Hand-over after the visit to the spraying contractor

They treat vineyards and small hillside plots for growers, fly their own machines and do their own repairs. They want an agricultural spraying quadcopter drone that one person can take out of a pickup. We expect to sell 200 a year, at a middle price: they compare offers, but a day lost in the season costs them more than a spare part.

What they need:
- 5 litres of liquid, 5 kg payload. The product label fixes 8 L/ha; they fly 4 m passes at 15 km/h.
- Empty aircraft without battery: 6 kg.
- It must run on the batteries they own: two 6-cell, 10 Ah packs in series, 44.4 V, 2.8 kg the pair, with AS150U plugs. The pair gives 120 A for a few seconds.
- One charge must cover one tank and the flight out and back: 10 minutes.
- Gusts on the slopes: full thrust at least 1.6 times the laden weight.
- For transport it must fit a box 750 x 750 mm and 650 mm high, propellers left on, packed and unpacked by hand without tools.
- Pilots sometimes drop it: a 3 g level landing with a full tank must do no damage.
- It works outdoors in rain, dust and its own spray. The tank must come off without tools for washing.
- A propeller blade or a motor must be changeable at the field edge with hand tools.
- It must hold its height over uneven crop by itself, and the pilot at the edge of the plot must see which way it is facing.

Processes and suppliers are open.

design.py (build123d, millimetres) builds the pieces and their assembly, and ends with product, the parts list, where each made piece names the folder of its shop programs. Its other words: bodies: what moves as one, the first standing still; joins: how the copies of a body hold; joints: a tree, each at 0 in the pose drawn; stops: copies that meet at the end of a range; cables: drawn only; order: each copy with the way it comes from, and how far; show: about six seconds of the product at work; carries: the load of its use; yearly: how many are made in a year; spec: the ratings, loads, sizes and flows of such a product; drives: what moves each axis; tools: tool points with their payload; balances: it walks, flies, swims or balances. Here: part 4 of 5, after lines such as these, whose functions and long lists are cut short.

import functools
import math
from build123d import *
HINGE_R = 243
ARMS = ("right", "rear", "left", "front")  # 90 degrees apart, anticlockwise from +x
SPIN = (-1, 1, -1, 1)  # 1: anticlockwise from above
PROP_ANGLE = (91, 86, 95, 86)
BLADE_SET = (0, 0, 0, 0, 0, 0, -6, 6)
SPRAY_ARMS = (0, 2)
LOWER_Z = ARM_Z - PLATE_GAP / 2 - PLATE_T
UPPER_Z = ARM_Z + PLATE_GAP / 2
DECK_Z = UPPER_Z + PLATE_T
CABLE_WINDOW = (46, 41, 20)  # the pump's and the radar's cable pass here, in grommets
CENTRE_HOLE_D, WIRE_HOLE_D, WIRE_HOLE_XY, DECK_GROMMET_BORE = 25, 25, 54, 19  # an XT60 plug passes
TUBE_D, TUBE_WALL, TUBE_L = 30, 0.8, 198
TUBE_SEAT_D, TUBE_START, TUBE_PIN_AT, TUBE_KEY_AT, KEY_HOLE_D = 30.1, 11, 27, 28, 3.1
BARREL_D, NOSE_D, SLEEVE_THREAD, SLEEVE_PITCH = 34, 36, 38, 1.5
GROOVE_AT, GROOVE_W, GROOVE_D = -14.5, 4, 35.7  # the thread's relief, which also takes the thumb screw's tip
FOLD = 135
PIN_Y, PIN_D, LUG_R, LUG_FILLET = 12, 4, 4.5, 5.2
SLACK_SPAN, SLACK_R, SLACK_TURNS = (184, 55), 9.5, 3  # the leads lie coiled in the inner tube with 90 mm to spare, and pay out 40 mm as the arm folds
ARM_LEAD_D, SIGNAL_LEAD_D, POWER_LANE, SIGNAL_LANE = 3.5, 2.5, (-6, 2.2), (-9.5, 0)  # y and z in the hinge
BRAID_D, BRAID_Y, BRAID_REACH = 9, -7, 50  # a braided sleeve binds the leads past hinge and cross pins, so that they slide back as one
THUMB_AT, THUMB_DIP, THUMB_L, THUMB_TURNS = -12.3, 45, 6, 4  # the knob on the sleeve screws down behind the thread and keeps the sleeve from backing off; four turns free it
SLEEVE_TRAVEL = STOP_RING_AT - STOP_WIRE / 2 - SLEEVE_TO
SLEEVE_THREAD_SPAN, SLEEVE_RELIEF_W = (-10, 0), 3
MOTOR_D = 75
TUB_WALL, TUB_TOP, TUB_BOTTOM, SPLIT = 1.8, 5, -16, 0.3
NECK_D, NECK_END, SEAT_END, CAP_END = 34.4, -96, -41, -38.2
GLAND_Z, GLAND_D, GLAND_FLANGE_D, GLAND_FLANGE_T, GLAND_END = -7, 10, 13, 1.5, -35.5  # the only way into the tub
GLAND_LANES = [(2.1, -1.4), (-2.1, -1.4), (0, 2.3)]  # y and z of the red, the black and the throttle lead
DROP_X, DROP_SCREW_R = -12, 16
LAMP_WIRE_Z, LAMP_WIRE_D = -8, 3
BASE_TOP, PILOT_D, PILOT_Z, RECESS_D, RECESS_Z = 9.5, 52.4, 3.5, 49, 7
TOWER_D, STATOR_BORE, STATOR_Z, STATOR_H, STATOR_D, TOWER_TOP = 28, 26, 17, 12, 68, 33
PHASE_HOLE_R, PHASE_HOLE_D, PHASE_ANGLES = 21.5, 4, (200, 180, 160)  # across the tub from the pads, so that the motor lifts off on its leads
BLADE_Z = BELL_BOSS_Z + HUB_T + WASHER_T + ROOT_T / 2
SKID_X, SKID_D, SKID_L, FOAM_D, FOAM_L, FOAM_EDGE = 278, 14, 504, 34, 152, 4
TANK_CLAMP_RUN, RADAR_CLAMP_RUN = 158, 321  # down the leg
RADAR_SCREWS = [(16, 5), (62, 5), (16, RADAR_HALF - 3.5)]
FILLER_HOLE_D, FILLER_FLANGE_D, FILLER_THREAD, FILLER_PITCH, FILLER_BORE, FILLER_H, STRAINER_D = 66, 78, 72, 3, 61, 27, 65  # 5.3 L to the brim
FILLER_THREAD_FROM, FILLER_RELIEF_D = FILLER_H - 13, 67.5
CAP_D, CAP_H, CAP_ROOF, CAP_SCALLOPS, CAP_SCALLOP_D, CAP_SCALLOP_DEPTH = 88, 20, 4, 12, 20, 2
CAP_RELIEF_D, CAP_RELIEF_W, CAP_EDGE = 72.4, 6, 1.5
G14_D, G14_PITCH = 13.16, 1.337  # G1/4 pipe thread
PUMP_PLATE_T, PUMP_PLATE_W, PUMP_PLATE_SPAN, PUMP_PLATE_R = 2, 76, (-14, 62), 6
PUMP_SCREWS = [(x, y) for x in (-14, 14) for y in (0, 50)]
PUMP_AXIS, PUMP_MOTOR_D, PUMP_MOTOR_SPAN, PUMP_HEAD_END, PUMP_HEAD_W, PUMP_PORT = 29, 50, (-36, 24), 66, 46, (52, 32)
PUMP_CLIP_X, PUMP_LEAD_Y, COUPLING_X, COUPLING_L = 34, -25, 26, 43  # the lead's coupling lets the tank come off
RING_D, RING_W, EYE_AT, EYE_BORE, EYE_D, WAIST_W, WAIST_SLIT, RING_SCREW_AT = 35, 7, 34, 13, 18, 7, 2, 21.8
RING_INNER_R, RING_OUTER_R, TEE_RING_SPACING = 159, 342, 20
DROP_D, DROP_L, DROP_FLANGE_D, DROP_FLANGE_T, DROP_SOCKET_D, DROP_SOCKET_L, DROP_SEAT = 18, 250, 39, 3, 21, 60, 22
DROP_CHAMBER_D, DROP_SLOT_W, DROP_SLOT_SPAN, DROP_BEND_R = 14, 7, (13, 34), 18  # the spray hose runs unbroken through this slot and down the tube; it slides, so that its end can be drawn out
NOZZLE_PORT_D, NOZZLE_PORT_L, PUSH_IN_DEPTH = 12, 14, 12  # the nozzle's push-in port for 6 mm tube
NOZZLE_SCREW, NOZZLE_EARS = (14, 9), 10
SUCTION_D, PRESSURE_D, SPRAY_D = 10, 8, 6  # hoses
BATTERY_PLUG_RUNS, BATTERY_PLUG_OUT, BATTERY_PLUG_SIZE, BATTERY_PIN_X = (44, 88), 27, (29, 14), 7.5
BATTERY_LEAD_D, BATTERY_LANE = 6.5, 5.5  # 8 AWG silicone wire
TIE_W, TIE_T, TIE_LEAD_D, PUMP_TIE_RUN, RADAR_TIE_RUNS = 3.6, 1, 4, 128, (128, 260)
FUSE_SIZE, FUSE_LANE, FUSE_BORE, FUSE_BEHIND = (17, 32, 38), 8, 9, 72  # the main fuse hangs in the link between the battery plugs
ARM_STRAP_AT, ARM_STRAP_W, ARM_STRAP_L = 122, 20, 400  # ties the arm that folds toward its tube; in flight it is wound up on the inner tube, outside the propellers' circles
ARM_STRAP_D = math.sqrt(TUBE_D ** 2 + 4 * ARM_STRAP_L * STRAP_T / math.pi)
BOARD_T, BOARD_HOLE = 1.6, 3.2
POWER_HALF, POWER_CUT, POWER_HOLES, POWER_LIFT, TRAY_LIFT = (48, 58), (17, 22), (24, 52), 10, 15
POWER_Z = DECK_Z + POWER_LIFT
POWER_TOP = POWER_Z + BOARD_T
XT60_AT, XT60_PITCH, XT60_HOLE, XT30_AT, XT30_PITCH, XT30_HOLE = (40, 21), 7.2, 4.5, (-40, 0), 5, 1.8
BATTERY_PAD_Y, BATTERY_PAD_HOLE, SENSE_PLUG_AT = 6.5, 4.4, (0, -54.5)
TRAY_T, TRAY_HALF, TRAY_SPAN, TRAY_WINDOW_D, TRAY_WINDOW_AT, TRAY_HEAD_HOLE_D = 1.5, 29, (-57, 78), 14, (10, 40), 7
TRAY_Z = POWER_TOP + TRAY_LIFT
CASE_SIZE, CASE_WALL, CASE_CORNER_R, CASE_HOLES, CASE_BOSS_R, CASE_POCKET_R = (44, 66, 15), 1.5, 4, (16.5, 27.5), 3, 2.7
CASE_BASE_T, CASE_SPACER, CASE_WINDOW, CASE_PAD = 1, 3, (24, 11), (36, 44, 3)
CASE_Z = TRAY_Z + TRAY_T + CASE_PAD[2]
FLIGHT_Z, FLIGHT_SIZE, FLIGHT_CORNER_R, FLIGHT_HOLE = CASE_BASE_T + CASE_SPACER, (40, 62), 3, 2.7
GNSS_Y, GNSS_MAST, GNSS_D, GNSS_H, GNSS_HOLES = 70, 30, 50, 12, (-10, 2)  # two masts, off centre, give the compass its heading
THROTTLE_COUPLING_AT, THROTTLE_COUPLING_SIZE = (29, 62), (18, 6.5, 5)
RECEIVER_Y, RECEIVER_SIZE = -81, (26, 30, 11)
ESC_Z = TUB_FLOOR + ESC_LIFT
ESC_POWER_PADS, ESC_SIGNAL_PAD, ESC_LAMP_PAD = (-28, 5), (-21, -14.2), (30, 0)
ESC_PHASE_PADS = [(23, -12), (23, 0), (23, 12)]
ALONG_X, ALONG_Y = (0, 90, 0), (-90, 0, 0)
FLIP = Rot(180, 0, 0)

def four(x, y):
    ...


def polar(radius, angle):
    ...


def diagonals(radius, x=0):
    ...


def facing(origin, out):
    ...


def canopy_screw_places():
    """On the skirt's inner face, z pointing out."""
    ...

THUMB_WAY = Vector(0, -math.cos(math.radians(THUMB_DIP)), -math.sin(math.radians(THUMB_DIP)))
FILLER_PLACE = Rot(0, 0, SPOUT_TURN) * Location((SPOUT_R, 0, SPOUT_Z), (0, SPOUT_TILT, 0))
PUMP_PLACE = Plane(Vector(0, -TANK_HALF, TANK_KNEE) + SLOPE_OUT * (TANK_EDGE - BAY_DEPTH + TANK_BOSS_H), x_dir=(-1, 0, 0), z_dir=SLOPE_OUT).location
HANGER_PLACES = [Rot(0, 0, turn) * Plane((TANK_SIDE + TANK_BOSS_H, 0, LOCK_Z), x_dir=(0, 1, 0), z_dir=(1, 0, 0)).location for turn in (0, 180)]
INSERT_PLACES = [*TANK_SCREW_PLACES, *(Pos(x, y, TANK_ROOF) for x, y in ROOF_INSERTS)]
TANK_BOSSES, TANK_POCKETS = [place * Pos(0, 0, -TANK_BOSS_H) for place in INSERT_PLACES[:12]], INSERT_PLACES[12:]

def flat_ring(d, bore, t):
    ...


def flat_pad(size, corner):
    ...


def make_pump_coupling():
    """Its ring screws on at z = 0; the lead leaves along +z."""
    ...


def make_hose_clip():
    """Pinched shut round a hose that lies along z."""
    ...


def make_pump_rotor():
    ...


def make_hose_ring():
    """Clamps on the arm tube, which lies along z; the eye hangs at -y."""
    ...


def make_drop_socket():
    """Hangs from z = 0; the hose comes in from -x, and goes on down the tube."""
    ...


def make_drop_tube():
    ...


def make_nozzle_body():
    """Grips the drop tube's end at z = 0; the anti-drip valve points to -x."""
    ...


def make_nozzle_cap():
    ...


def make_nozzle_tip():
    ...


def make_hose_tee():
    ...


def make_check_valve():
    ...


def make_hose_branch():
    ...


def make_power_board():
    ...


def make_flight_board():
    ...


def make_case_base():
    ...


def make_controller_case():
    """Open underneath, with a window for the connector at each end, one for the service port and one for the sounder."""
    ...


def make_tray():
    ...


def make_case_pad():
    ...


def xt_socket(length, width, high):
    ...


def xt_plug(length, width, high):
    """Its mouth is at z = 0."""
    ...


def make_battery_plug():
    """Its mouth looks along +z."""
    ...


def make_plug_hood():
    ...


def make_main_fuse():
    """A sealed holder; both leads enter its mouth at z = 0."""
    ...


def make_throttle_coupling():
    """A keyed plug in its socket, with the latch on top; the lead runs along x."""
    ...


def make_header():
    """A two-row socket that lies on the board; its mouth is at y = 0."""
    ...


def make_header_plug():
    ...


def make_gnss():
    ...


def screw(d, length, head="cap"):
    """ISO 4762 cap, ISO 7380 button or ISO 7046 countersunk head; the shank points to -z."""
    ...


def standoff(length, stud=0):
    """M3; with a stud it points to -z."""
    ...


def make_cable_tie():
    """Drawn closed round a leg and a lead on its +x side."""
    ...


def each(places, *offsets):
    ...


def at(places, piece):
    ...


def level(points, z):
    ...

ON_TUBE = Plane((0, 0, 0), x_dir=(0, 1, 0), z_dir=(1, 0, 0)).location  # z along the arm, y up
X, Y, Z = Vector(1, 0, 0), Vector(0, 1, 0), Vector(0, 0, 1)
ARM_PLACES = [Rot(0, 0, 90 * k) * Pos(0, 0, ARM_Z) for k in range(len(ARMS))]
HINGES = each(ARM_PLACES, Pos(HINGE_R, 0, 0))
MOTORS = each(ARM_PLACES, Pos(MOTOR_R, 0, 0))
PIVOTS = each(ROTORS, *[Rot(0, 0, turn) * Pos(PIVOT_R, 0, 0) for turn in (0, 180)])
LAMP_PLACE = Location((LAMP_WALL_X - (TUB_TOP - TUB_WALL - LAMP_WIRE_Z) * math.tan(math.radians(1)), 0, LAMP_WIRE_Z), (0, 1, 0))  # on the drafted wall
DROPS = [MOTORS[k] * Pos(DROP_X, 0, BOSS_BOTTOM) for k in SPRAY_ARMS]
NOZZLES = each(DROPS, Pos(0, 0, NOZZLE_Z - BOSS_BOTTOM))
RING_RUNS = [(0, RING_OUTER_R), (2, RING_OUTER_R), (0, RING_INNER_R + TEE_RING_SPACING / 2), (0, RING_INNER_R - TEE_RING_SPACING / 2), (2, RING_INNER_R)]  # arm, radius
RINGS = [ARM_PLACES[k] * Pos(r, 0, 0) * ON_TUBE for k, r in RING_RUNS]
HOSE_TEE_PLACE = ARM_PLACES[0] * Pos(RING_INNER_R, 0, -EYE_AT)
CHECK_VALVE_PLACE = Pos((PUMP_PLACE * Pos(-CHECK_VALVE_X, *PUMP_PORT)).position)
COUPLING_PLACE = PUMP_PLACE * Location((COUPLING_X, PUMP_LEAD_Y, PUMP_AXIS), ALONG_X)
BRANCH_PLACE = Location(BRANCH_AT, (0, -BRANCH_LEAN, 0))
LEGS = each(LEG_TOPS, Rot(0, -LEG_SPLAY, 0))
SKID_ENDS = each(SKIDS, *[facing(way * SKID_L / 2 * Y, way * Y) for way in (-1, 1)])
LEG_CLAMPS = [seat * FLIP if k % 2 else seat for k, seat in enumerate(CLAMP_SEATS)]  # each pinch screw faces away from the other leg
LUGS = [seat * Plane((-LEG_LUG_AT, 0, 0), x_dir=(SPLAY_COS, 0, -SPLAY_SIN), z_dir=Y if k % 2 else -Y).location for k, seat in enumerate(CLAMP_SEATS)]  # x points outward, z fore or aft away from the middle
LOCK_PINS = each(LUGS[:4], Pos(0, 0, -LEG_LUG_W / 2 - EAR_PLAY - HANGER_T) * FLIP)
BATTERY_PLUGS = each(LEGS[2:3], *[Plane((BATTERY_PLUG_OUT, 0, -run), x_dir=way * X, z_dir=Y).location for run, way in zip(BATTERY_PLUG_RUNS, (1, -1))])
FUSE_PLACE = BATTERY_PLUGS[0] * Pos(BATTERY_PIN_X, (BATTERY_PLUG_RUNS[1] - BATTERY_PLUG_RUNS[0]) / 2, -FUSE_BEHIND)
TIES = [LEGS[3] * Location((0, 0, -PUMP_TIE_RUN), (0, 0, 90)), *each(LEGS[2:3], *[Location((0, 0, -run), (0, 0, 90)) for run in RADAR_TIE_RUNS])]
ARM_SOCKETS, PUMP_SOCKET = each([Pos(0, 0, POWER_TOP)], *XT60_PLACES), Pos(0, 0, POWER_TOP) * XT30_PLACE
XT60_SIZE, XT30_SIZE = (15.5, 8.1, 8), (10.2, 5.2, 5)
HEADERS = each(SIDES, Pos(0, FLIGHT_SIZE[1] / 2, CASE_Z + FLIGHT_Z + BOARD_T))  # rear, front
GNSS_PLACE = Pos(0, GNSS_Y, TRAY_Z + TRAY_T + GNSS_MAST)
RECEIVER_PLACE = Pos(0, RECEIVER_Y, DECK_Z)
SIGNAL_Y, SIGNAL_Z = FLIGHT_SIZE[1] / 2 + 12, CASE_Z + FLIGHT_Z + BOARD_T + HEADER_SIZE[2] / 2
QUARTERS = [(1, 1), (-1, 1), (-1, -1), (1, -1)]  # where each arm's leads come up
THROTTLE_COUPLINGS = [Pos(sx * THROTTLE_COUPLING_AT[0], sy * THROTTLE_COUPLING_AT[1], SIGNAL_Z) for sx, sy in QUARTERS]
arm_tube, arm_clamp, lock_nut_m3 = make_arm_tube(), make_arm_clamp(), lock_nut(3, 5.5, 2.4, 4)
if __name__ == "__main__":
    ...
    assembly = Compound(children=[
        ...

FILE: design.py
        PUMP_PLACE * make_pump_rotor(),  # Pump rotor-1
        *at(each([PUMP_PLACE], *each(level(PUMP_SCREWS, 0), FLIP)), screw(2.5, 8, "sunk")),  # Pump screw, nylon patch
        COUPLING_PLACE * make_pump_coupling(),  # Pump coupling-1
        *at(each([PUMP_PLACE], *[Location((x, *PUMP_PORT), ALONG_X) for x in (-PUMP_CLIP_X, PUMP_CLIP_X)]), make_hose_clip()),  # Hose clip
        CHECK_VALVE_PLACE * make_check_valve(),  # Check valve-1
        BRANCH_PLACE * make_hose_branch(),  # Hose branch-1
        HOSE_TEE_PLACE * make_hose_tee(),  # Hose tee-1
        *at(RINGS, make_hose_ring()),  # Hose ring
        *at(each(RINGS, facing((-WAIST_W / 2, -RING_SCREW_AT, 0), -X)), screw(3, 12)),  # Ring screw
        *at(each(RINGS, facing((WAIST_W / 2, -RING_SCREW_AT, 0), X)), lock_nut_m3),  # Ring nut
        *at(DROPS, make_drop_socket()),  # Drop socket
        *at(each(DROPS, *each(level(diagonals(DROP_SCREW_R), -DROP_FLANGE_T), FLIP)), screw(3, 6, "button")),  # Drop screw, thread lock
        *at(NOZZLES, make_drop_tube()),  # Drop tube
        *at(NOZZLES, make_nozzle_body()),  # Nozzle body
        *at(NOZZLES, make_nozzle_tip()),  # Nozzle tip
        *at(NOZZLES, make_nozzle_cap()),  # Nozzle cap
        *at(each(NOZZLES, facing((NOZZLE_EARS / 2, *NOZZLE_SCREW), X)), screw(3, 10)),  # Nozzle screw
        *at(TIES, make_cable_tie()),  # Cable tie
        *at(each(ARM_PLACES, Pos(ARM_STRAP_AT - ARM_STRAP_W / 2, 0, 0) * ON_TUBE), flat_ring(ARM_STRAP_D, TUBE_D, ARM_STRAP_W)),  # Arm strap
        *at(BATTERY_PLUGS, make_battery_plug()),  # Battery plug
        *at(BATTERY_PLUGS, make_plug_hood()),  # Battery plug hood
        FUSE_PLACE * make_main_fuse(),  # Main fuse-1
        Pos(0, 0, POWER_Z) * make_power_board(),  # Power board-1
        *at(level(four(*POWER_HOLES), DECK_Z), standoff(POWER_LIFT)),  # Board standoff
        *at(level(four(*POWER_HOLES), POWER_TOP), standoff(TRAY_LIFT, 6)),  # Tray standoff
        *at([*each(level(four(*POWER_HOLES), UPPER_Z), FLIP), *level(four(*POWER_HOLES), TRAY_Z + TRAY_T), *[Pos(0, GNSS_Y + y, TRAY_Z) * FLIP for y in GNSS_HOLES]], screw(3, 6, "button")),  # Standoff screw, thread lock
        *at(ARM_SOCKETS, xt_socket(*XT60_SIZE)),  # Arm socket
        *at(each(ARM_SOCKETS, Pos(0, 0, XT60_SIZE[2])), xt_plug(*XT60_SIZE)),  # Arm plug
        PUMP_SOCKET * xt_socket(*XT30_SIZE),  # Pump socket-1
        PUMP_SOCKET * Pos(0, 0, XT30_SIZE[2]) * xt_plug(*XT30_SIZE),  # Pump plug-1
        Pos(0, 0, TRAY_Z) * make_tray(),  # Controller tray-1
        Pos(0, 0, TRAY_Z + TRAY_T) * make_case_pad(),  # Damping pad-1
        Pos(0, 0, CASE_Z) * make_case_base(),  # Case base-1
        Pos(0, 0, CASE_Z) * make_controller_case(),  # Controller case-1
        Pos(0, 0, CASE_Z + FLIGHT_Z) * make_flight_board(),  # Flight controller board-1
        *at(level(four(*CASE_HOLES), CASE_Z + CASE_BASE_T), flat_ring(5, FLIGHT_HOLE, CASE_SPACER)),  # Case spacer
        *at(each(level(four(*CASE_HOLES), CASE_Z), FLIP), screw(2.5, 10)),  # Case screw, thread lock
        *at(HEADERS, make_header()),  # Signal socket

        *at(HEADERS, make_header_plug()),  # Signal plug
        *at(THROTTLE_COUPLINGS, make_throttle_coupling()),  # Throttle coupling
        *at([GNSS_PLACE * Pos(0, y, 0) * FLIP for y in GNSS_HOLES], standoff(GNSS_MAST, 6)),  # Antenna mast
        GNSS_PLACE * make_gnss(),  # Satellite receiver-1
        RECEIVER_PLACE * flat_pad(RECEIVER_SIZE, 2),  # Radio receiver-1
    ])


# ======== The product
def point(place, x=0, y=0, z=0):
    return [round(v, 3) for v in (place * Pos(x, y, z)).position]


def heading(place, way):
    return [round(v, 5) for v in (place * Pos(way)).position - place.position]


def copies(name, first=1, last=None):
    return [f"{name}-{i}" for i in range(first, (last or first) + 1)]


def share(name, k, count=1):
    """The copies that belong to the k-th arm, leg or side."""
    return copies(name, k * count + 1, (k + 1) * count)


def made(folder, material="aluminium 6061-T6", finish="black anodised", **more):
    return {"folder": folder, "material": material, "finish": finish, **more}


def unit(name, material, finish, grams, **more):
    return {"bought": name, "material": material, "finish": finish, "grams": grams, **more}


def black(name):
    return {"bought": f"{name} A2", "finish": "blackened steel"}


def thread(male, d, pitch, start, end):
    return {"male": male, "d": d, "pitch": pitch, "from": list(start), "to": list(end)}


TUBE_GREY, THIN_TUBE = "#3a3a3d anodised", "aluminium 7075-T6"
STATOR = "wound stator 68 x 12, 24 slots, 0.2 mm laminations, 100 rpm/V, 44.4 V 25 A, sensorless"
PUMP = "diaphragm pump with brushless motor and controller, 44.4 V 40 W, 3.5 bar, 3 L/min, PWM input, M8 plug, IP67"
NOZZLE = "spray nozzle for an 18 mm lance, with push-in port for 6 mm tube, anti-drip valve, bayonet cap and 110 degree flat fan tip, 0.4 L/min"
BATTERY_PLUG = "AS150U anti-spark plug with hood, 500 V, 70 A, 140 A peak"
PIECES = {
    "Lower plate": made("lower_plate"), "Upper plate": made("upper_plate"), "Arm clamp": made("arm_clamp"), "Leg block": made("leg_block"),
    "Canopy": made("canopy", "ASA", "#ffc400 plastic"), "Canopy bracket": made("canopy_bracket", "aluminium 5052-H32"),
    "Arm tube": made("arm_tube", finish=TUBE_GREY), "Outer hinge": made("outer_hinge"),
    "Cross pin": made("cross_pin", "aluminium 7075-T6", "aluminium"), "Lead liner": made("lead_liner", "PA6", "white plastic"),
    "Inner hinge": made("inner_hinge", threads=[thread(True, SLEEVE_THREAD, SLEEVE_PITCH, (GROOVE_AT + GROOVE_W, 0, 0), (-2, 0, 0))]),
    "Lock sleeve": made("lock_sleeve", threads=[thread(False, SLEEVE_THREAD, SLEEVE_PITCH, *[(x, 0, 0) for x in SLEEVE_THREAD_SPAN])]),
    "Motor mount": made("motor_mount", "aluminium A380", "black paint"), "Mount cap": made("mount_cap", "aluminium A380", "black paint"),
    "Lamp lens": made("lamp_lens", "PC", "#f2f2ee plastic"),
    "Speed controller board": made("speed_controller_board", "FR4", "green"),
    "Motor base": made("motor_base"), "Motor bell": made("motor_bell"),
    "Rotor yoke": made("rotor_yoke", "mild steel S235", "blackened steel"), "Motor shaft": made("motor_shaft", "stainless steel 420", "stainless steel"),
    "Propeller hub": made("propeller_hub"), "Hub top": made("hub_top"), "Pivot bush": made("pivot_bush", "stainless steel 303", "stainless steel"),
    "Propeller blade CCW": made("blade_ccw", "PA6-GF30", "#4a4a4e plastic"), "Propeller blade CW": made("blade_cw", "PA6-GF30", "#4a4a4e plastic"),
    "Leg socket": made("leg_socket"), "Leg": made("leg", THIN_TUBE), "Skid": made("skid", THIN_TUBE), "Leg clamp": made("leg_clamp"),
    "Skid tee": made("skid_tee", "PA6-GF30", "black plastic"),
    "Radar bracket": made("radar_bracket", "aluminium 5052-H32"),
    "Tank": made("tank", "HDPE", "#f4f4f4 plastic"), "Tank outlet": made("tank_outlet", "HDPE", "#f4f4f4 plastic"), "Tank boss": made("tank_boss", "HDPE", "#f4f4f4 plastic"),
    "Filler neck": made("filler_neck", "HDPE", "#f4f4f4 plastic", threads=[thread(True, FILLER_THREAD, FILLER_PITCH, (0, 0, FILLER_THREAD_FROM), (0, 0, FILLER_H - 2))]),
    "Filler cap": made("filler_cap", "PP", "black plastic", threads=[thread(False, FILLER_THREAD, FILLER_PITCH, (0, 0, 0), (0, 0, CAP_H - CAP_ROOF - CAP_RELIEF_W))]),
    "Cap gasket": made("cap_gasket", "rubber EPDM", "black rubber"),
    "Tank hanger": made("tank_hanger", "aluminium 5052-H32"), "Pump plate": made("pump_plate"),
    "Hose ring": made("hose_ring", "PA6", "black plastic"),
    "Drop socket": made("drop_socket"), "Drop tube": made("drop_tube", THIN_TUBE),
    "Power board": made("power_board", "FR4", "green"), "Flight controller board": made("flight_board", "FR4", "green"),
    "Controller tray": made("controller_tray"), "Controller case": made("controller_case", finish="aluminium"), "Case base": made("case_base", finish="aluminium"),
    "Damping pad": made("damping_pad", "foam", "#262626 foam"),

    "Clamp bolt": black("ISO4762 M3x45"), "Leg bolt, thread lock": black("ISO4762 M3x50"), "Tee bolt": black("ISO4762 M3x30"),
    "Socket bolt": black("ISO4762 M3x25"), "Motor screw, thread lock": black("ISO4762 M3x10"),
    "Neck screw, thread lock": {"bought": "ISO4762 M3x10 A2"}, "Nozzle screw": black("ISO4762 M3x10"), "Hub screw, thread lock": {"bought": "ISO4762 M3x10 A2"},
    "Pinch screw, thread lock": black("ISO4762 M3x12"), "Ring screw": {"bought": "ISO4762 M3x12 A2"}, "Radar bolt": black("ISO4762 M5x20"),
    "Lens screw, nylon patch": black("ISO4762 M2.5x6"), "Case screw, thread lock": {"bought": "ISO4762 M2.5x10 A2"},
    **{name: black("ISO7380 M3x6") for name in ("Board screw, thread lock", "Radar screw, nylon patch", "Standoff screw, thread lock")},
    **{name: {"bought": "ISO7380 M3x6 A2"} for name in ("Canopy screw", "Key screw, thread lock", "Drop screw, thread lock")},
    "Pivot bolt, thread lock": {"bought": "ISO7380 M4x8 A2"}, "Tank screw, thread lock": {"bought": "ISO7380 M4x8 A2"}, "Arm dowel": {"bought": "ISO2338 3x6", "material": "stainless steel 303"},
    **{name: {"bought": "ISO10511 M3", "material": "stainless steel A2"} for name in ("Clamp nut", "Socket nut", "Tee nut", "Ring nut")},
    "Radar nut": {"bought": "ISO7040 M5", "material": "stainless steel A2"}, "Clinch nut": {"bought": "CLINCH M3"}, "Hinge pin": {"bought": "ISO2338 4x20", "material": "stainless steel 303"},
    "Bearing outer ring": {"bought": "BEARING 6900"}, "Bearing inner ring": {"bought": "BEARING 6900"}, "Sleeve O-ring": {"bought": "ORING 33.5x1.5"},
    "Pump screw, nylon patch": unit("countersunk screw ISO 7046 M2.5 x 8, stainless", "stainless steel", "stainless steel", 0.35, threads=[thread(True, 2.5, 0.45, (0, 0, -1.5), (0, 0, -8))]),
    "Thumb screw, nylon patch": unit("knurled thumb screw M3 x 6, with collar and nylon patch, head 12 x 7.5", "stainless steel 303", "blackened steel", 3.5, threads=[thread(True, 3, 0.5, (0, 0, 0), (0, 0, -THUMB_L))]),
    "Clamp pin": unit("slotted spring pin ISO 8752 3 x 24, stainless", "stainless steel", "stainless steel", 0.8, flexible=True),
    "Tube bush": unit("nylon cable bush for the end of a tube dia. 30 x 0.8, bore 25", "PA6", "black plastic", 1.3, flexible=True),
    "Potting": unit("two-part silicone potting compound, 20 ml", "silicone", "grey rubber", 20),
    "Circlip": unit("shaft circlip DIN 471 10 x 1, groove 9.6 x 1.1", "spring steel", "blackened steel", 0.43, flexible=True),
    "Stop ring": unit("round-wire snap ring 33 x 1, for a 34 mm shaft", "spring steel", "blackened steel", 0.65, flexible=True),
    "Wave washer": unit("wave spring washer 10 x 16 x 0.2, for 10 mm shaft, 30 N", "spring steel", "steel", 0.19, flexible=True),
    "Friction washer": unit("ptfe washer 8.1 x 18 x 0.5", "PTFE", "white plastic", 0.22),
    "Blade shim": unit("shim ring 8.1 x 18 x 0.3, stainless", "stainless steel", "stainless steel", 0.48),
    "Blade spring washer": unit("disc spring DIN 2093 C 16 x 8.2 x 0.4, free height 0.9, 130 N at 0.25, stainless", "stainless spring steel 301", "stainless steel", 0.47, flexible=True),
    "Canopy washer": unit("EPDM sealing washer 3 x 7 x 1", "rubber EPDM", "black rubber", 0.04),
    "Case spacer": unit("aluminium round spacer M2.5 x 3, plain, outside 5", "aluminium", "aluminium", 0.11),
    "Board standoff": unit("aluminium pillar M3 x 10, tapped through, 5.5 hexagon", "aluminium", "aluminium", 0.55, threads=[thread(False, 3, 0.5, (0, 0, 0), (0, 0, POWER_LIFT))]),
    **{name: unit(f"aluminium pillar M3 x {high} with a 6 mm stud, 5.5 hexagon", "aluminium", "aluminium", grams, threads=[thread(True, 3, 0.5, (0, 0, 0), (0, 0, -6)), thread(False, 3, 0.5, (0, 0, high), (0, 0, high - 7))])
       for name, high, grams in (("Tray standoff", TRAY_LIFT, 1), ("Antenna mast", GNSS_MAST, 2.1))},
    **{name: unit("rubber grommet for a 25 mm hole, 25 x 19, 1.5 mm panel", "rubber", "black rubber", 2.5, flexible=True) for name in ("Centre grommet", "Wire grommet")},
    "Battery lead grip": unit("rubber strain relief bush for a 25 mm hole, cable clamp for two leads of 6.5 mm", "rubber", "black rubber", 5.5, flexible=True),
    "Bleed grommet": unit("top-hat tank grommet for a 12 mm hole, 12 x 8, 2.5 mm wall", "rubber EPDM", "black rubber", 0.9, flexible=True),
    "Hose clip": unit("stepless ear clamp 10.5, band 5 x 0.5, stainless", "stainless steel", "stainless steel", 0.9),
    "Pump coupling": unit("circular cable socket M8 A, 3 contacts, straight, 60 V, 3 A, IP67", "PA6", "black plastic", 6, threads=[thread(False, 8, 1, (0, 0, 0), (0, 0, 7))]),
    "Window grommet": unit("rubber grommet for a 20 mm hole, 20 x 15, 1.5 mm panel", "rubber", "black rubber", 2, flexible=True),
    "Lead grommet": unit("rubber grommet for a 4 mm hole, 4 x 2.5, 2.5 mm panel", "silicone", "black rubber", 0.06, flexible=True),
    "Cable grip": unit("rubber sealing and strain relief insert dia. 10 with flange, cable clamp for three leads", "rubber", "black rubber", 0.5, flexible=True),
    "Cable tie": unit("cable tie 3.6 x 140, nylon, 180 N", "PA6", "white plastic", 0.4, flexible=True),
    "Skid foam": unit("NBR foam grip, bore 14, 34 x 152, ends rounded", "foam", "#262626 foam", 17),
    "Skid plug": unit("finned tube end plug for tube dia. 14 x 0.7, with a 22 mm cap", "LDPE", "black plastic", 1.4, flexible=True),
    "Locking pin": unit("detent pin 5 x 12 with knob, stainless, 12 kN double shear", "stainless steel", "stainless steel", 5),
    "Tank insert": {"bought": "INSERT M4x8"},
    "Vent valve": unit("duckbill vent valve for a 6 mm hole, snap-in, 4 mm wall, opens at 5 mbar", "rubber FKM", "black rubber", 0.5, flexible=True),
    "Strap loop": unit("footman loop for 25 mm webbing, slotted holes 42 apart, stainless", "stainless steel", "stainless steel", 7.5),
    "Battery strap": unit("hook-and-loop cinch strap 25 x 450, polyester webbing, 900 N", "fabric", "white fabric", 9, flexible=True),
    "Arm strap": unit("hook-and-loop cable strap 20 x 400 with a slotted end", "fabric", "black fabric", 6, flexible=True),
    "Stator": unit(STATOR, "electrical steel", "steel", 130), "Stator winding": unit(STATOR, "copper", "copper", 58),
    "Rotor magnets": unit("rotor magnet ring 71.8 x 68.8 x 12, 28 poles, N45SH", "neodymium", "nickel", 25),
    "Thermal pad": unit("soft thermal pad dia. 46 x 1.5, 3 W/mK, self-adhesive", "silicone", "grey rubber", 6),
    "Heading lamp": unit("potted LED module 26 x 10, 12 V 1 W, IP67, self-adhesive", "FR4", "white plastic", 1.5),
    "Height radar": unit("24 GHz height radar, 0.3 to 15 m, 5 V 1.5 W, UART, IP67", "PC", "black plastic", 90, threads=[thread(False, 3, 0.5, (x, y, 0), (x, y, 6)) for x, y in RADAR_SCREWS]),
    "Pump": unit(PUMP, "PA6", "black plastic", 215, threads=[
        *(thread(False, 2.5, 0.45, (x, y, PUMP_PLATE_T), (x, y, PUMP_PLATE_T + 8)) for x, y in PUMP_SCREWS), thread(True, 8, 1, *[(COUPLING_X + x, PUMP_LEAD_Y, PUMP_AXIS) for x in (0, 6.5)])]),
    "Pump rotor": unit(PUMP, "steel", "steel", 70),
    "Battery pad": unit("hook-and-loop tape 42 x 98 x 2, hook side, 5 N/cm2, self-adhesive, with acrylic adhesive for polyethylene", "fabric", "black fabric", 3),
    "Strainer": unit("filler strainer basket 65 x 43, 50 mesh", "PP", "white plastic", 10),
    "Outlet elbow": unit("push-in elbow G1/4, 10 mm tube, swivelling, 10 bar", "acetal (POM)", "black plastic", 24, threads=[thread(True, G14_D, G14_PITCH, (0, 0, 0), (0, 0, -7))]),
    "Bleed valve": unit("push-in bleed valve, 6 mm tube, barbed stem for an 8 mm grommet, 10 bar", "acetal (POM)", "black plastic", 8),
    "Check valve": unit("push-in check valve, 10 to 8 mm tube, 10 bar", "acetal (POM)", "black plastic", 14),
    "Hose branch": unit("push-in Y branch, 8 x 8 x 6 mm tube, 10 bar", "acetal (POM)", "black plastic", 9),
    "Hose tee": unit("push-in reducing tee, 6 x 8 x 6 mm tube, 10 bar", "acetal (POM)", "black plastic", 8),
    "Nozzle body": unit(NOZZLE, "PA6", "black plastic", 30, threads=[thread(False, 3, 0.5, (-0.75, *NOZZLE_SCREW), (-NOZZLE_EARS / 2, *NOZZLE_SCREW))]),
    "Nozzle cap": unit(NOZZLE, "acetal (POM)", "#0aa37f plastic", 8), "Nozzle tip": unit(NOZZLE, "acetal (POM)", "#0aa37f plastic", 2),
    "Battery plug": unit(BATTERY_PLUG, "PA6", "#f5a21e plastic", 18), "Battery plug hood": unit(BATTERY_PLUG, "PA6", "black plastic", 4),
    "Main fuse": unit("sealed in-line fuse holder for 8 AWG, both leads at one end, with slow fuse, 58 V 80 A, 108 A for 60 s", "PA6", "black plastic", 30),
    "Throttle coupling": unit("JST JWPF keyed plug and socket, 2 poles, 100 V 3 A, IPX7", "PA6", "white plastic", 0.6),
    "Arm socket": unit("XT60 board socket, 500 V 30 A", "PA6", "#f5a21e plastic", 3.5), "Arm plug": unit("XT60 cable plug, 500 V 30 A", "PA6", "#f5a21e plastic", 3.5),
    "Pump socket": unit("XT30 board socket, 500 V 15 A", "PA6", "#f5a21e plastic", 1), "Pump plug": unit("XT30 cable plug, 500 V 15 A", "PA6", "#f5a21e plastic", 1),
    "Signal socket": unit("JST PHD S20B right-angle header, 2 x 10 pins, 2 mm pitch", "PA6", "black plastic", 1.2), "Signal plug": unit("JST PHDR-20VS keyed crimp plug, 2 x 10 pins", "PA6", "white plastic", 1.5),
    "Satellite receiver": unit("GNSS receiver with antenna and compass, dia. 50, 5 V 0.5 W", "ABS", "black plastic", 28, threads=[thread(False, 3, 0.5, (0, y, 0), (0, y, 7)) for y in GNSS_HOLES]),
    "Radio receiver": unit("2.4 GHz radio receiver with telemetry, S.BUS, 5 V 0.4 W, self-adhesive", "ABS", "black plastic", 9),
}


def blade(k, j):
    return f"Propeller blade {'CCW' if SPIN[k] > 0 else 'CW'}-{k // 2 * 2 + j + 1}"


def arm_copies(k):
    """What folds with the k-th arm."""
    counts = {"Outer hinge": 1, "Hinge pin": 1, "Stop ring": 1, "Cable grip": 1, "Potting": 1, "Lead grommet": 3, "Motor mount": 1, "Mount cap": 1, "Neck screw, thread lock": 4, "Key screw, thread lock": 2, "Thermal pad": 1, "Speed controller board": 1, "Board screw, thread lock": 2,
              "Heading lamp": 1, "Lamp lens": 1, "Lens screw, nylon patch": 2, "Motor base": 1, "Motor screw, thread lock": 4, "Stator": 1, "Stator winding": 1, "Bearing outer ring": 2}
    spray = {"Hose ring": 1, "Ring screw": 1, "Ring nut": 1, "Drop socket": 1, "Drop screw, thread lock": 4, "Drop tube": 1, "Nozzle body": 1, "Nozzle tip": 1, "Nozzle cap": 1, "Nozzle screw": 1}
    return [f"Arm tube-{k + 5}", f"Cross pin-{k + 5}", f"Lead liner-{k + 5}", *(copy for name, count in counts.items() for copy in share(name, k, count)),
            *(copy for name, count in spray.items() if k in SPRAY_ARMS for copy in share(name, k // 2, count))]


def rotor_copies(k):
    counts = {"Motor shaft": 1, "Motor bell": 1, "Rotor yoke": 1, "Rotor magnets": 1, "Bearing inner ring": 2, "Wave washer": 1, "Circlip": 1, "Propeller hub": 1,
              "Hub screw, thread lock": 4, "Hub top": 1, "Pivot bush": 2, "Friction washer": 2, "Blade shim": 2, "Blade spring washer": 2, "Pivot bolt, thread lock": 2}
    return [*(copy for name, count in counts.items() for copy in share(name, k, count)), *share("Friction washer", k + 4, 2), *share("Blade spring washer", k + 4, 2)]


UNSCREWED = math.ceil((SLEEVE_THREAD_SPAN[1] - SLEEVE_THREAD_SPAN[0]) / SLEEVE_PITCH) * 360
STOWED = {f"{ARMS[i // 2]} blade {i % 2 + 1}": (180, 0)[i % 2] - PROP_ANGLE[i // 2] - off for i, off in enumerate(BLADE_SET)}  # back along the arm
BLADE_SWING = {1: (-109, 133.5), -1: (-133.5, 109)}  # until the blade meets the hub or one of its screws
BODIES, JOINTS, STOPS, DRIVES = {"frame": ["Lower plate-1"], "pump rotor": ["Pump rotor-1"], "filler cap": ["Filler cap-1", "Cap gasket-1", "Vent valve-1"]}, [], [], []
for k, arm in enumerate(ARMS):
    n, hinge, loosened = k + 1, HINGES[k], {f"{arm} thumb screw": THUMB_TURNS * 360}
    BODIES |= {f"{arm} arm": arm_copies(k), f"{arm} sleeve": [f"Lock sleeve-{n}", f"Sleeve O-ring-{n}"], f"{arm} thumb screw": [f"Thumb screw, nylon patch-{n}"],
               f"{arm} rotor": rotor_copies(k), **{f"{arm} blade {j + 1}": [blade(k, j)] for j in (0, 1)}}
    JOINTS += [
        # The sleeve holds the arm only when it is open; folded, the arm swings between its stops until the strap on the next arm's tube ties it
        {"name": f"{arm} fold", "type": "hinge", "on": "frame", "moves": f"{arm} arm", "at": point(hinge, 0, PIN_Y), "axis": [0, 0, 1], "range": [0, FOLD],
         "after": {**loosened, f"{arm} lock.slide": SLEEVE_TRAVEL, **{name: angle for name, angle in STOWED.items() if name.startswith(arm)}}, "holds_by": [f"Lock sleeve-{n}", f"Inner hinge-{n}"]},
        # For its first 10 mm the sleeve is a nut on M38 x 1.5, and only then slides and turns freely
        {"name": f"{arm} lock", "type": "turn-slide", "on": f"{arm} arm", "moves": f"{arm} sleeve", "at": point(hinge), "axis": heading(hinge, X), "range": [0, SLEEVE_TRAVEL],
         "after": loosened, "holds_by": [f"Sleeve O-ring-{n}", f"Outer hinge-{n}"]},
        {"name": f"{arm} thumb screw", "type": "screw", "on": f"{arm} sleeve", "moves": f"{arm} thumb screw", "at": point(hinge, THUMB_AT), "axis": heading(hinge, THUMB_WAY), "pitch": 0.5,
         "range": [0, 2 * THUMB_TURNS * 360], "comes_out": True, "holds_by": [f"Thumb screw, nylon patch-{n}", f"Inner hinge-{n}"]},
        {"name": f"{arm} rotor", "type": "hinge", "on": f"{arm} arm", "moves": f"{arm} rotor", "at": point(MOTORS[k], 0, 0, STATOR_Z), "axis": [0, 0, SPIN[k]]},
        *({"name": f"{arm} blade {j + 1}", "type": "hinge", "on": f"{arm} rotor", "moves": f"{arm} blade {j + 1}", "at": point(PIVOTS[2 * k + j], 0, 0, BLADE_Z), "axis": [0, 0, 1],
           "range": [end - BLADE_SET[2 * k + j] for end in BLADE_SWING[SPIN[k]]], "holds_by": [f"Friction washer-{2 * k + j + 9}", blade(k, j)]} for j in (0, 1))]
    STOPS += [{"joint": f"{arm} fold", "at": angle, "between": [f"Outer hinge-{n}", f"Inner hinge-{n}"]} for angle in (0, FOLD)]
    STOPS += [{"joint": f"{arm} lock.slide", "at": travel, "between": [f"Lock sleeve-{n}", f"{stop}-{n}"]} for travel, stop in ((0, "Outer hinge"), (SLEEVE_TRAVEL, "Stop ring"))]
    DRIVES += [{"joint": f"{arm} rotor", "by": [f"Stator-{n}", f"Rotor magnets-{n}"], "rated": 1.5, "peak": 2.3, "speed": 3950 * 6}]
JOINTS += [
    {"name": "pump", "type": "hinge", "on": "frame", "moves": "pump rotor", "at": point(PUMP_PLACE, 0, 0, PUMP_AXIS), "axis": heading(PUMP_PLACE, Y)},
    {"name": "filler cap", "type": "screw", "on": "frame", "moves": "filler cap", "at": point(FILLER_PLACE), "axis": heading(FILLER_PLACE, Z), "pitch": FILLER_PITCH, "range": [0, 6 * 360],
     "comes_out": True, "holds_by": ["Cap gasket-1", "Filler neck-1"]}]
DRIVES += [{"joint": "pump", "by": ["Pump-1", "Pump rotor-1"], "rated": 0.1, "peak": 0.2, "speed": 3000 * 6}]

JOINS = [
    *([f"{a}-{n}", f"{b}-{n}", how] for n in range(1, 5) for a, b, how in (
        ("Inner hinge", "Arm tube", "glue"), ("Cross pin", "Inner hinge", "press"), ("Hinge pin", "Outer hinge", "press"), ("Thermal pad", "Motor mount", "glue"),
        ("Heading lamp", "Motor mount", "glue"), ("Stator", "Motor base", "glue"), ("Motor shaft", "Motor bell", "press"), ("Rotor yoke", "Motor bell", "glue"),
        ("Rotor magnets", "Rotor yoke", "glue"), ("Circlip", "Motor shaft", "snap"), ("Stop ring", "Outer hinge", "snap"), ("Cable grip", "Motor mount", "press"), ("Arm plug", "Arm socket", "press"),
        ("Potting", "Motor mount", "glue"), ("Lead liner", "Inner hinge", "glue"), ("Tube bush", "Arm tube", "press"), ("Clamp pin", "Leg clamp", "press"))),
    *(join for n in range(1, 5) for join in (
        [f"Outer hinge-{n}", f"Arm tube-{n + 4}", "glue"], [f"Cross pin-{n + 4}", f"Outer hinge-{n}", "press"], [f"Clinch nut-{n}", f"Canopy bracket-{(n + 1) // 2}", "press"],
        [f"Wire grommet-{n}", "Upper plate-1", "snap"], [f"Skid foam-{n}", f"Skid-{(n + 1) // 2}", "glue"], [f"Skid plug-{n}", f"Skid-{(n + 1) // 2}", "press"],
        [f"Locking pin-{n}", f"Leg clamp-{n}", "snap"], [f"Arm socket-{n}", "Power board-1", "solder"], [f"Lead liner-{n + 4}", f"Outer hinge-{n}", "glue"], [f"Arm dowel-{n}", f"Arm clamp-{2 * n}", "press"])),
    *([f"Pivot bush-{n}", f"Propeller hub-{(n + 1) // 2}", "press"] for n in range(1, 9)),
    *([f"Lead grommet-{n}", f"Motor base-{(n + 2) // 3}", "snap"] for n in range(1, 13)),
    *([f"Bearing outer ring-{n}", f"Motor base-{(n + 1) // 2}", "press"] for n in range(1, 9)),
    *([f"Leg clamp-{n}", f"Leg-{n if n < 5 else n - 2}", "clamp"] for n in range(1, 7)),
    *([f"Hose ring-{n}", f"Arm tube-{k + (5 if r > HINGE_R else 1)}", "clamp"] for n, (k, r) in enumerate(RING_RUNS, 1)),
    *([f"Hose ring-{n}", "Hose tee-1", "clamp"] for n in (3, 4)),
    *([boss, "Tank-1", "weld"] for boss in copies("Tank boss", 1, len(TANK_BOSSES))),
    *([f"Tank insert-{n}", f"Tank boss-{n}" if n <= len(TANK_BOSSES) else "Tank-1", "press"] for n in range(1, len(INSERT_PLACES) + 1)),
    *(join for n in (1, 2) for join in (
        [f"Drop tube-{n}", f"Drop socket-{n}", "glue"], [f"Nozzle body-{n}", f"Drop tube-{n}", "clamp"], [f"Battery pad-{n}", "Tank-1", "glue"],
        [f"Signal socket-{n}", "Flight controller board-1", "solder"], [f"Signal plug-{n}", f"Signal socket-{n}", "press"],
        [f"Window grommet-{n}", "Lower plate-1", "snap"])),
    *(["Battery strap-1", loop, "tie"] for loop in copies("Strap loop", 1, 2)),  # each end goes round a bar and back on itself
    ["Battery lead grip-1", "Lower plate-1", "snap"], ["Centre grommet-1", "Upper plate-1", "snap"], ["Vent valve-1", "Filler cap-1", "snap"],
    ["Filler neck-1", "Tank-1", "weld"], ["Tank outlet-1", "Tank-1", "weld"], ["Bleed grommet-1", "Tank-1", "snap"], ["Bleed valve-1", "Bleed grommet-1", "snap"], ["Cap gasket-1", "Filler cap-1", "press"],
    ["Cable tie-1", "Leg-4", "tie"], ["Cable tie-2", "Leg-3", "tie"], ["Cable tie-3", "Leg-3", "tie"],
    *([f"Arm strap-{n}", f"Arm tube-{n}", "tie"] for n in range(1, 5)),
    ["Pump socket-1", "Power board-1", "solder"], ["Pump plug-1", "Pump socket-1", "press"],
    ["Damping pad-1", "Controller tray-1", "glue"], ["Damping pad-1", "Case base-1", "glue"], ["Radio receiver-1", "Upper plate-1", "glue"],
]


# ---- Order of assembly
def put(names, way=None, travel=0, place=Pos(0, 0, 0)):
    step = {"put": [names] if isinstance(names, str) else names}
    return step | {"from": heading(place, way), "travel": travel} if travel else step


def motor_steps(k):
    """Rotor and stator come together, and go on the mount with its lamp and its potted speed controller."""
    n = k + 1
    return [
        {"group": f"rotor {n}", "steps": [put(f"Motor bell-{n}"), put(f"Motor shaft-{n}", Z, 45), put(f"Rotor yoke-{n}", -Z, 35), put(f"Rotor magnets-{n}", -Z, 30), put(f"Wave washer-{n}", -Z, 32)]},
        {"group": f"motor {n}", "steps": [
            put(f"Motor base-{n}"), put(share("Lead grommet", k, 3), Z, 6),
            put([f"Bearing outer ring-{2 * n - 1}", f"Bearing inner ring-{2 * n - 1}"], -Z, 12), put([f"Bearing outer ring-{2 * n}", f"Bearing inner ring-{2 * n}"], Z, 10),
            put([f"Stator-{n}", f"Stator winding-{n}"], Z, 25), put(f"@rotor {n}", Z, 35), put(f"Circlip-{n}", -Z, 6)]},
        {"group": f"motor unit {n}", "steps": [
            put(f"Motor mount-{n}"), put(f"Thermal pad-{n}", Z, 25), put(f"Speed controller board-{n}", Z, 25), put(share("Board screw, thread lock", k, 2), Z, 25), put(f"Heading lamp-{n}", -Z, 22),
            put(f"Lamp lens-{n}", -Z, 20), put(share("Lens screw, nylon patch", k, 2), -Z, 10), put(f"Cable grip-{n}", -X, 8, MOTORS[k]), {"put": [f"Potting-{n}"], "in_place": "poured"},
            put(f"@motor {n}", Z, 10), put(share("Motor screw, thread lock", k, 4), -Z, 32)]}]


def ring_steps(n, way):
    ring = RINGS[n - 1]
    return [put(f"Hose ring-{n}", way * Z, 150, ring), put(f"Ring screw-{n}", -X, 15, ring), put(f"Ring nut-{n}", X, 6, ring)]


def arm_steps(k):
    n, arm = k + 1, ARM_PLACES[k]
    inner_rings = {0: [*ring_steps(3, -1), put("Hose tee-1", -X, 40), *ring_steps(4, -1)], 2: ring_steps(5, -1)}.get(k, [])
    return [*motor_steps(k), {"group": f"sleeve {n}", "steps": [put(f"Lock sleeve-{n}"), put(f"Sleeve O-ring-{n}", X, 6, arm)]}, {"group": f"arm {n}", "steps": [
        put(f"Arm tube-{n}"), put(f"Inner hinge-{n}", X, 40, arm), put(f"Cross pin-{n}", Z, 36), put(f"Lead liner-{n}", X, 17, arm),
        put(f"Outer hinge-{n}", X, 15, arm), put(f"Lead liner-{n + 4}", X, 58, arm), put(f"Hinge pin-{n}", Z, 30), put(f"@sleeve {n}", X, 76, arm), put(f"Stop ring-{n}", X, 6, arm),
        put(f"Thumb screw, nylon patch-{n}", THUMB_WAY, 8, arm), put(f"Arm tube-{n + 4}", X, 50, arm), put(f"Cross pin-{n + 4}", Z, 36),
        *inner_rings, *(ring_steps(k // 2 + 1, 1) if k in SPRAY_ARMS else []),
        put(f"@motor unit {n}", -Z, 70), put(f"Mount cap-{n}", Z, 20), put(share("Neck screw, thread lock", k, 4), Z, 20),
        put(f"Key screw, thread lock-{2 * n - 1}", -Z, 10), put(f"Key screw, thread lock-{2 * n}", Z, 10), put(f"Tube bush-{n}", -X, 10, arm)]}]


def gear_steps(side):
    steps = [put(f"Skid-{side + 1}")]
    for k in (2 * side, 2 * side + 1):
        n, leg, end = k + 1, LEGS[k], SKID_ENDS[k]
        clamps = [n + 2, n] if side else [n]
        steps += [put(f"Skid tee-{n}", Z, 225, end), put(f"Skid foam-{n}", Z, FOAM_L + 5, end), put(f"Skid plug-{n}", Z, 15, end), put(f"Leg-{n}", Z, 30, leg),
                  put(share("Tee bolt", k, 2), X, 35, leg), put(share("Tee nut", k, 2), -X, 10, leg)]
        for clamp in clamps:
            steps += [put(f"Leg clamp-{clamp}", Z, RADAR_CLAMP_RUN if clamp > 4 else TANK_CLAMP_RUN, leg), *([put(f"Clamp pin-{clamp}", -Y, 26, LEG_CLAMPS[k])] if clamp == n else []),
                      put(f"Pinch screw, thread lock-{clamp}", -Y, 15, LEG_CLAMPS[clamp - 1])]
        steps += [put(f"Leg socket-{n}", Z, 30, leg), put(f"Socket bolt-{n}", Y, 28, leg), put(f"Socket nut-{n}", -Y, 8, leg)]
    return {"group": f"gear {side + 1}", "steps": steps}


def lance_steps(side):
    n = side + 1
    return {"group": f"lance {n}", "steps": [put(f"Drop socket-{n}"), put(f"Drop tube-{n}", -Z, 25)]}


ORDER = [
    put("Lower plate-1"), put(["Battery lead grip-1", *copies("Window grommet", 1, 2)], Z, 8), put(copies("Arm clamp", 1, 8), Z, 10), put(copies("Arm dowel", 1, 4), Z, 8),
    *(step for k in range(4) for step in (*arm_steps(k), put(f"@arm {k + 1}", Z, 60))),
    put(copies("Arm clamp", 9, 16), Z, 20), put(copies("Leg block", 1, 4), Z, 40),
    {"group": "deck", "steps": [put("Upper plate-1"), put(["Centre grommet-1", *copies("Wire grommet", 1, 4)], Z, 8), put(copies("Board standoff", 1, 4), Z, 5), put(copies("Standoff screw, thread lock", 1, 4), -Z, 8)]},
    put("@deck", Z, 20), put(copies("Clamp bolt", 1, 16), Z, 50), put(copies("Clamp nut", 1, 16), -Z, 8),
    *(step for side in (0, 1) for step in (
        gear_steps(side), put(f"@gear {side + 1}", -Z, 15),
        {"group": f"bracket {side + 1}", "steps": [put(f"Canopy bracket-{side + 1}"), put(share("Clinch nut", side, 2), -Z, 4, canopy_screw_places()[2 * side])]}, put(f"@bracket {side + 1}", Z, 25))),
    put(copies("Leg bolt, thread lock", 1, 8), Z, 55),
    {"group": "power", "steps": [put("Power board-1"), put([*copies("Arm socket", 1, 4), "Pump socket-1"], Z, 5)]},
    put("@power", Z, 10), put(copies("Tray standoff", 1, 4), Z, 10), put([*copies("Arm plug", 1, 4), "Pump plug-1"], Z, 12),
    {"group": "flight board", "steps": [put("Flight controller board-1"), put(copies("Signal socket", 1, 2), Z, 5)]},
    {"group": "controller", "steps": [put("Controller case-1"), put("@flight board", -Z, 14), put(copies("Case spacer", 1, 4), -Z, 6), put("Case base-1", -Z, 4), put(copies("Case screw, thread lock", 1, 4), -Z, 12)]},
    {"group": "antenna", "steps": [put("Satellite receiver-1"), put(copies("Antenna mast", 1, 2), -Z, 8)]},
    {"group": "tray", "steps": [put("Controller tray-1"), put("Damping pad-1", Z, 5), put("@controller", Z, 10), put("@antenna", Z, 5), put(copies("Standoff screw, thread lock", 9, 10), -Z, 8)]},
    put("@tray", Z, 10), put(copies("Standoff screw, thread lock", 5, 8), Z, 10), put("Signal plug-1", Y, 8), put("Signal plug-2", -Y, 8), put("Radio receiver-1", Z, 15),
    *(put(f"Throttle coupling-{n}", side * X, 45) for n, (side, _) in enumerate(QUARTERS, 1)),
    *(put([f"Battery plug-{n}", f"Battery plug hood-{n}"], X, 20, LEGS[2]) for n in (1, 2)), put("Main fuse-1", X, 20, LEGS[2]),
    {"group": "pump", "steps": [put("Pump plate-1"), put(["Pump-1", "Pump rotor-1"], Z, 10, PUMP_PLACE), put(copies("Pump screw, nylon patch", 1, 4), -Z, 10, PUMP_PLACE)]},
    {"group": "cap", "steps": [put("Filler cap-1"), put("Cap gasket-1", -Z, 20, FILLER_PLACE), put("Vent valve-1", Z, 16, FILLER_PLACE)]},
    {"group": "tank", "steps": [
        put("Tank-1"), put("Filler neck-1", Z, 10, FILLER_PLACE), put("Tank outlet-1", -Z, 10),
        *(put(share(name, face, 4), Z, 14, TANK_BOSSES[4 * face]) for name in ("Tank boss", "Tank insert") for face in range(3)), put(copies("Tank insert", 13, len(INSERT_PLACES)), Z, 20),
        put(copies("Strap loop", 1, 2), Z, 12), put(copies("Tank screw, thread lock", 13, 16), Z, 18), {"put": ["Battery strap-1"], "in_place": "threaded"},
        put("Outlet elbow-1", -Z, 10), put(["Bleed grommet-1", *copies("Battery pad", 1, 2)], Z, 10), put("Bleed valve-1", Z, 14),
        *(step for side in (0, 1) for step in (put(f"Tank hanger-{side + 1}", Z, 10, HANGER_PLACES[side]), put(share("Tank screw, thread lock", side, 4), Z, 14, HANGER_PLACES[side]))),
        put("@pump", Z, 10, PUMP_PLACE), put(copies("Tank screw, thread lock", 9, 12), Z, 14, PUMP_PLACE), put("Hose clip-1", -X, 12, PUMP_PLACE), put("Hose clip-2", X, 12, PUMP_PLACE),
        put("Strainer-1", Z, 50, FILLER_PLACE), put("@cap", Z, 20, FILLER_PLACE)]},
    put("@tank", -Z, 100), *({"put": [f"Locking pin-{n}"], "path": [heading(pin, 22 * Z), heading(pin, 80 * X)]} for n, pin in enumerate(LOCK_PINS, 1)),
    put("Pump coupling-1", Z, 10, COUPLING_PLACE), put("Check valve-1", -Y, 30), put("Hose branch-1", X, 30),
    {"group": "radar", "steps": [put("Radar bracket-1"), put("Height radar-1", -Z, 10), put(copies("Radar screw, nylon patch", 1, 3), Z, 8)]},
    put("@radar", X, 30), *(step for n in (1, 2) for step in (put(f"Radar bolt-{n}", Z, 22, LUGS[n + 3]), put(f"Radar nut-{n}", -Z, 12, LUGS[n + 3]))),
    {"put": copies("Cable tie", 1, 3), "in_place": "tied"}, {"put": copies("Arm strap", 1, 4), "in_place": "tied"},
    *(step for side in (0, 1) for step in (
        lance_steps(side), put(f"@lance {side + 1}", -Z, 10), put(share("Drop screw, thread lock", side, 4), -Z, 8),
        put([f"Nozzle {part}-{side + 1}" for part in ("body", "tip", "cap")], -Z, 18), put(f"Nozzle screw-{side + 1}", X, 14, DROPS[side]))),
    put("Canopy-1", Z, 110), *(put(share(name, side, 2), Z, 8, canopy_screw_places()[2 * side]) for side in (0, 1) for name in ("Canopy washer", "Canopy screw")),
    *(step for k in range(4) for step in (
        {"group": f"hub {k + 1}", "steps": [put(f"Propeller hub-{k + 1}"), put(share("Pivot bush", k, 2), -Z, 19)]}, put(f"@hub {k + 1}", Z, 6))),
    put(copies("Hub screw, thread lock", 1, 16), Z, 12), put(copies("Friction washer", 1, 8), Z, 15), put([blade(k, j) for k in range(4) for j in (0, 1)], Z, 25),
    put(copies("Friction washer", 9, 16), Z, 6), put(copies("Blade shim", 1, 8), Z, 6), put(copies("Blade spring washer", 1, 8), Z, 6), put(copies("Blade spring washer", 9, 16), Z, 6),
    put(copies("Hub top", 1, 4), Z, 6), put(copies("Pivot bolt, thread lock", 1, 8), Z, 10),
]


# ---- Cables and hoses
def cable(d, finish, *runs):
    """Each run is a body, a place, and points in that place's frame; three more numbers give a point's direction."""
    marks = [(body, (place * Pos(*p[:3])).position, Vector(heading(place, Vector(p[3:]))) if p[3:] else None) for body, place, *points in runs for p in points]
    through = []
    for i, (body, here, way) in enumerate(marks):
        if way is None:
            before, after = here - marks[i - 1][1], marks[i + 1][1] - here
            way = before.normalized() * after.length + after.normalized() * before.length
        through.append([body, [round(v, 2) for v in here], [round(v, 3) for v in way.normalized()]])
    return {"d": d, "finish": finish, "through": through}


def port(place, ports, i, way):
    """The end of a hose in a push-in fitting; way 1 leaves it, -1 enters it."""
    start, out, length = Vector(ports[i][0]), Vector(ports[i][1]).normalized(), ports[i][2]
    return "frame", place, *[(*(start + out * along), *(out * way)) for along in (length - PUSH_IN_DEPTH, length)[::way]]


WORLD = Pos(0, 0, 0)
UP, DN, OUT, IN, AFT, FORE = (0, 0, 1), (0, 0, -1), (1, 0, 0), (-1, 0, 0), (0, 1, 0), (0, -1, 0)
RED, BLACK, CLEAR = "red rubber", "black rubber", "clear"
ESC_TOP, WINDOW_R = ESC_Z + BOARD_T, WIRE_HOLE_XY * math.sqrt(2)
DIAGONALS = each(ARM_PLACES, Rot(0, 0, 45))  # x runs out to a wire grommet


def through_hinge(k, y, z):
    return (f"{ARMS[k]} arm", HINGES[k], (BRAID_REACH, y, z, *IN), (TUBE_START + 1, y, z, *IN)), ("frame", HINGES[k], (-TUBE_START - 1, y, z, *IN), (-BRAID_REACH, y, z, *IN))


def through_frame(k):
    """Down through the k-th wire grommet, outside the arm's leads, and through the middle of a window's grommet."""
    return ("frame", DIAGONALS[k], (WINDOW_R + 5.5, 1, 24, *DN), (WINDOW_R + 5.5, 1, 12, *DN)), ("frame", WORLD, (QUARTERS[k][0] * CABLE_WINDOW[0], QUARTERS[k][1] * CABLE_WINDOW[1], LOWER_Z, *DN))


def arm_lead(k, d, finish, pad, tub, gland, lane, start, window, tail):
    """From a speed controller through the tub's gland, the arm and its hinge, past the cross pins, through a coil of slack, round between two clamps, and up through the deck."""
    y, z = lane
    steps = 4 * SLACK_TURNS
    coil = [(SLACK_SPAN[0] + (SLACK_SPAN[1] - SLACK_SPAN[0]) * i / steps, *polar(SLACK_R, start + 90 * i)) for i in range(steps + 1)]
    turn = 7 - y  # radius of the loop where it leaves the tube
    side = (30 - 7) / math.sqrt(2) - turn
    return cable(d, finish,
                 (f"{ARMS[k]} arm", MOTORS[k], (pad[0] + 1, pad[1], ESC_TOP + d / 2, *IN), *tub, *[(x, gland[0], GLAND_Z + gland[1], *IN) for x in (GLAND_END, SEAT_END - 3)], (-90, y, z, *IN)),
                 *through_hinge(k, y, z),
                 ("frame", ARM_PLACES[k], *coil, (30, y, z, *IN), (30 - turn, 7, z, *AFT)),
                 ("frame", DIAGONALS[k], (37 / math.sqrt(2), -side, z, *OUT), (WINDOW_R + window[0] - 17, window[1], z, *OUT), (WINDOW_R + window[0], window[1], 18, *UP), (WINDOW_R + window[0], window[1], 24, *UP)),
                 ("frame", WORLD, *tail))


def arm_cables(k):
    (sx, sy), arm = QUARTERS[k], f"{ARMS[k]} arm"
    x, y, top = sx * XT60_AT[0], sy * XT60_AT[1], POWER_TOP + 3 * XT60_SIZE[2]
    power = [arm_lead(k, ARM_LEAD_D, finish, (ESC_POWER_PADS[0], pole * ESC_POWER_PADS[1]), [], gland, (POWER_LANE[0], pole * POWER_LANE[1]), pole * 135, (-pole * 2, -2.5),
                      [(sx * (53 - 2 * pole * sy), sy * 53, 508), (sx * (47 - 2 * pole * sy), sy * 38 + 2 * pole, 527 - 2 * pole * sy), (x, y + pole * XT60_PITCH / 2, top, *DN)])
             for pole, finish, gland in zip((1, -1), (RED, BLACK), GLAND_LANES)]
    (u, v), half = THROTTLE_COUPLING_AT, THROTTLE_COUPLING_SIZE[0] / 2
    signal = [arm_lead(k, SIGNAL_LEAD_D, "white rubber", ESC_SIGNAL_PAD, [(-28, -7, -5.5)], GLAND_LANES[2], SIGNAL_LANE, 0, (-3, 2.5), [(sx * 50, sy * 59, 500), (sx * (u + half), sy * v, SIGNAL_Z, -sx, 0, 0)]),
              cable(SIGNAL_LEAD_D, "white rubber", ("frame", WORLD, (sx * (u - half), sy * v, SIGNAL_Z, -sx, 0, 0), (sx * 9, sy * SIGNAL_Y, SIGNAL_Z, 0, -sy, 0)))]
    phases = [cable(2.5, BLACK, (arm, MOTORS[k], (*pad, ESC_TOP + 1.25, -1, 0, 0.3), (6, pad[1] * 0.8, -5, *IN), (-11, pad[1] * 0.6, -4.5), *[(*polar(PHASE_HOLE_R, angle), z, *UP) for z in (RECESS_Z - 1, STATOR_Z - 3)]))
              for pad, angle in zip(ESC_PHASE_PADS, PHASE_ANGLES)]
    lamp = [cable(1.2, finish, (arm, MOTORS[k], (ESC_LAMP_PAD[0] - 2, pole * 1.3, ESC_TOP + 0.6, *OUT), (MOTOR_D / 2 - TUB_WALL - 0.5, pole * 0.7, LAMP_WIRE_Z, *OUT), (LAMP_PLACE.position.X, pole * 0.7, LAMP_WIRE_Z, *OUT))) for pole, finish in ((1, RED), (-1, BLACK))]
    return [*power, *signal, *phases, *lamp, cable(BRAID_D, "black fabric", *through_hinge(k, BRAID_Y, 0))]

def battery_lead(k, pole, finish, *way):
    """From the power board down through the frame's middle to the k-th plug's inner pin."""
    return cable(BATTERY_LEAD_D, finish, ("frame", WORLD, (0, pole * BATTERY_PAD_Y, POWER_Z, *DN), *[(0, pole * BATTERY_LANE, z, *DN) for z in (UPPER_Z, LOWER_Z - 3)], *way),
                 ("frame", BATTERY_PLUGS[k], (-pole * BATTERY_PIN_X, 0, -26, *UP), (-pole * BATTERY_PIN_X, 0, -14, *UP)))


def down_the_leg(k, y):
    """Beside the k-th leg: under its tie, and past the tank's clamp."""
    return "frame", LEGS[k], (0, y, -PUMP_TIE_RUN, *DN), (3, y + 5, -TANK_CLAMP_RUN, *DN)


def spray_hose(k, start):
    arm, side = f"{ARMS[k]} arm", SPRAY_ARMS.index(k)
    return cable(SPRAY_D, CLEAR, *start, ("frame", ARM_PLACES[k], (215, 0, -EYE_AT - 5)), (arm, ARM_PLACES[k], (290, 0, -EYE_AT - 6), (RING_OUTER_R, 0, -EYE_AT, *OUT), (400, 0, -EYE_AT - 7)),
                 (arm, DROPS[side], (-DROP_BEND_R, 0, DROP_BEND_R - DROP_SLOT_SPAN[1], *OUT), (0, 0, -DROP_SLOT_SPAN[1], *DN)), (arm, NOZZLES[side], (0, 0, NOZZLE_PORT_L, *DN), (0, 0, NOZZLE_PORT_L - PUSH_IN_DEPTH, *DN)))


# Supply: two 6-cell packs in series on the two battery plugs, 44.4 V; 40 A in a loaded hover, 102 A for seconds. Pulling a plug cuts everything off.
# The packs are the user's. The main fuse, 80 A slow, lies in the link between their plugs, where the current of any short beyond them must pass. Each speed controller measures its current, holds it to 25 A, and opens its bridge on a stall.
#   44.4 V, 25 A each: power board, arm plug, red and black arm leads, speed controller with shunt and thermistor; three phase leads to the stator
#   44.4 V, 1 A: power board, fuse, pump plug, three-core pump cable, coupling; the third core leaves the sheath at the plug, and brings its speed from the flight controller
#   5 V, 1 A: fuse and converter on the power board, sense lead (with the pack's voltage), flight controller; on to radar, satellite and radio receiver, each behind its own current-limited switch
#   12 V, 0.2 A: converter on each speed controller, for its gate drivers and the heading lamp (two leads), which blinks the aircraft's state
#   Throttle: flight controller, throttle coupling, white arm lead (signal and ground), speed controller, which answers on the same wire with current and temperature.
#   The motors have no encoder or brake; the stop is the transmitter's disarm switch. A motor unit comes off with its leads, after its arm plug and its throttle coupling.
# Liquid: tank, outlet, suction hose, pump, check valve, branch (one way back to the tank through the bleed valve), tee, spray hoses, nozzles; 0.8 L/min at 3.5 bar.
# The tank comes off after the pump's coupling, the hose at the branch and the four locking pins. Check valve and branch hang in their hoses.
CABLES = [
    *(lead for k in range(4) for lead in arm_cables(k)),
    battery_lead(0, 1, RED, (-18, 26, 402), (-62, 78, 388), (-108, 106, 400)), battery_lead(1, -1, BLACK, (-22, 14, 396), (-72, 76, 372), (-124, 108, 360)),
    cable(BATTERY_LEAD_D, RED, ("frame", BATTERY_PLUGS[0], (BATTERY_PIN_X, 0, -14, *DN), (BATTERY_PIN_X, 0, -26, *DN)), ("frame", FUSE_PLACE, (0, -FUSE_LANE, 0, *DN), (0, -FUSE_LANE, -FUSE_BORE, *DN))),
    cable(BATTERY_LEAD_D, RED, ("frame", FUSE_PLACE, (0, FUSE_LANE, -FUSE_BORE, *UP), (0, FUSE_LANE, 0, *UP)), ("frame", BATTERY_PLUGS[1], (-BATTERY_PIN_X, 0, -26, *UP), (-BATTERY_PIN_X, 0, -14, *UP))),
    cable(TIE_LEAD_D, BLACK, ("frame", PUMP_SOCKET, (0, 0, 3 * XT30_SIZE[2], *UP)), ("frame", WORLD, (-49, -8, 516), (-56, -28, 509), (-57, -48, 494)), *through_frame(2),
          ("frame", WORLD, (-56, -50, 400), (-95, -62, 356)), down_the_leg(3, 10), ("frame", WORLD, (-150, -86, 266), (-118, -136, 260)), ("frame", COUPLING_PLACE, (0, 0, COUPLING_L, *DN))),
    cable(2, BLACK, ("frame", WORLD, (-5, -SIGNAL_Y, SIGNAL_Z, *FORE), (-13, -60, SIGNAL_Z + 6), (-36, -56, SIGNAL_Z + 7), (-54, -42, 513), (-55, -26, 516), (-48, -8, 519)), ("frame", PUMP_SOCKET, (0, 1, 3 * XT30_SIZE[2], *DN))),
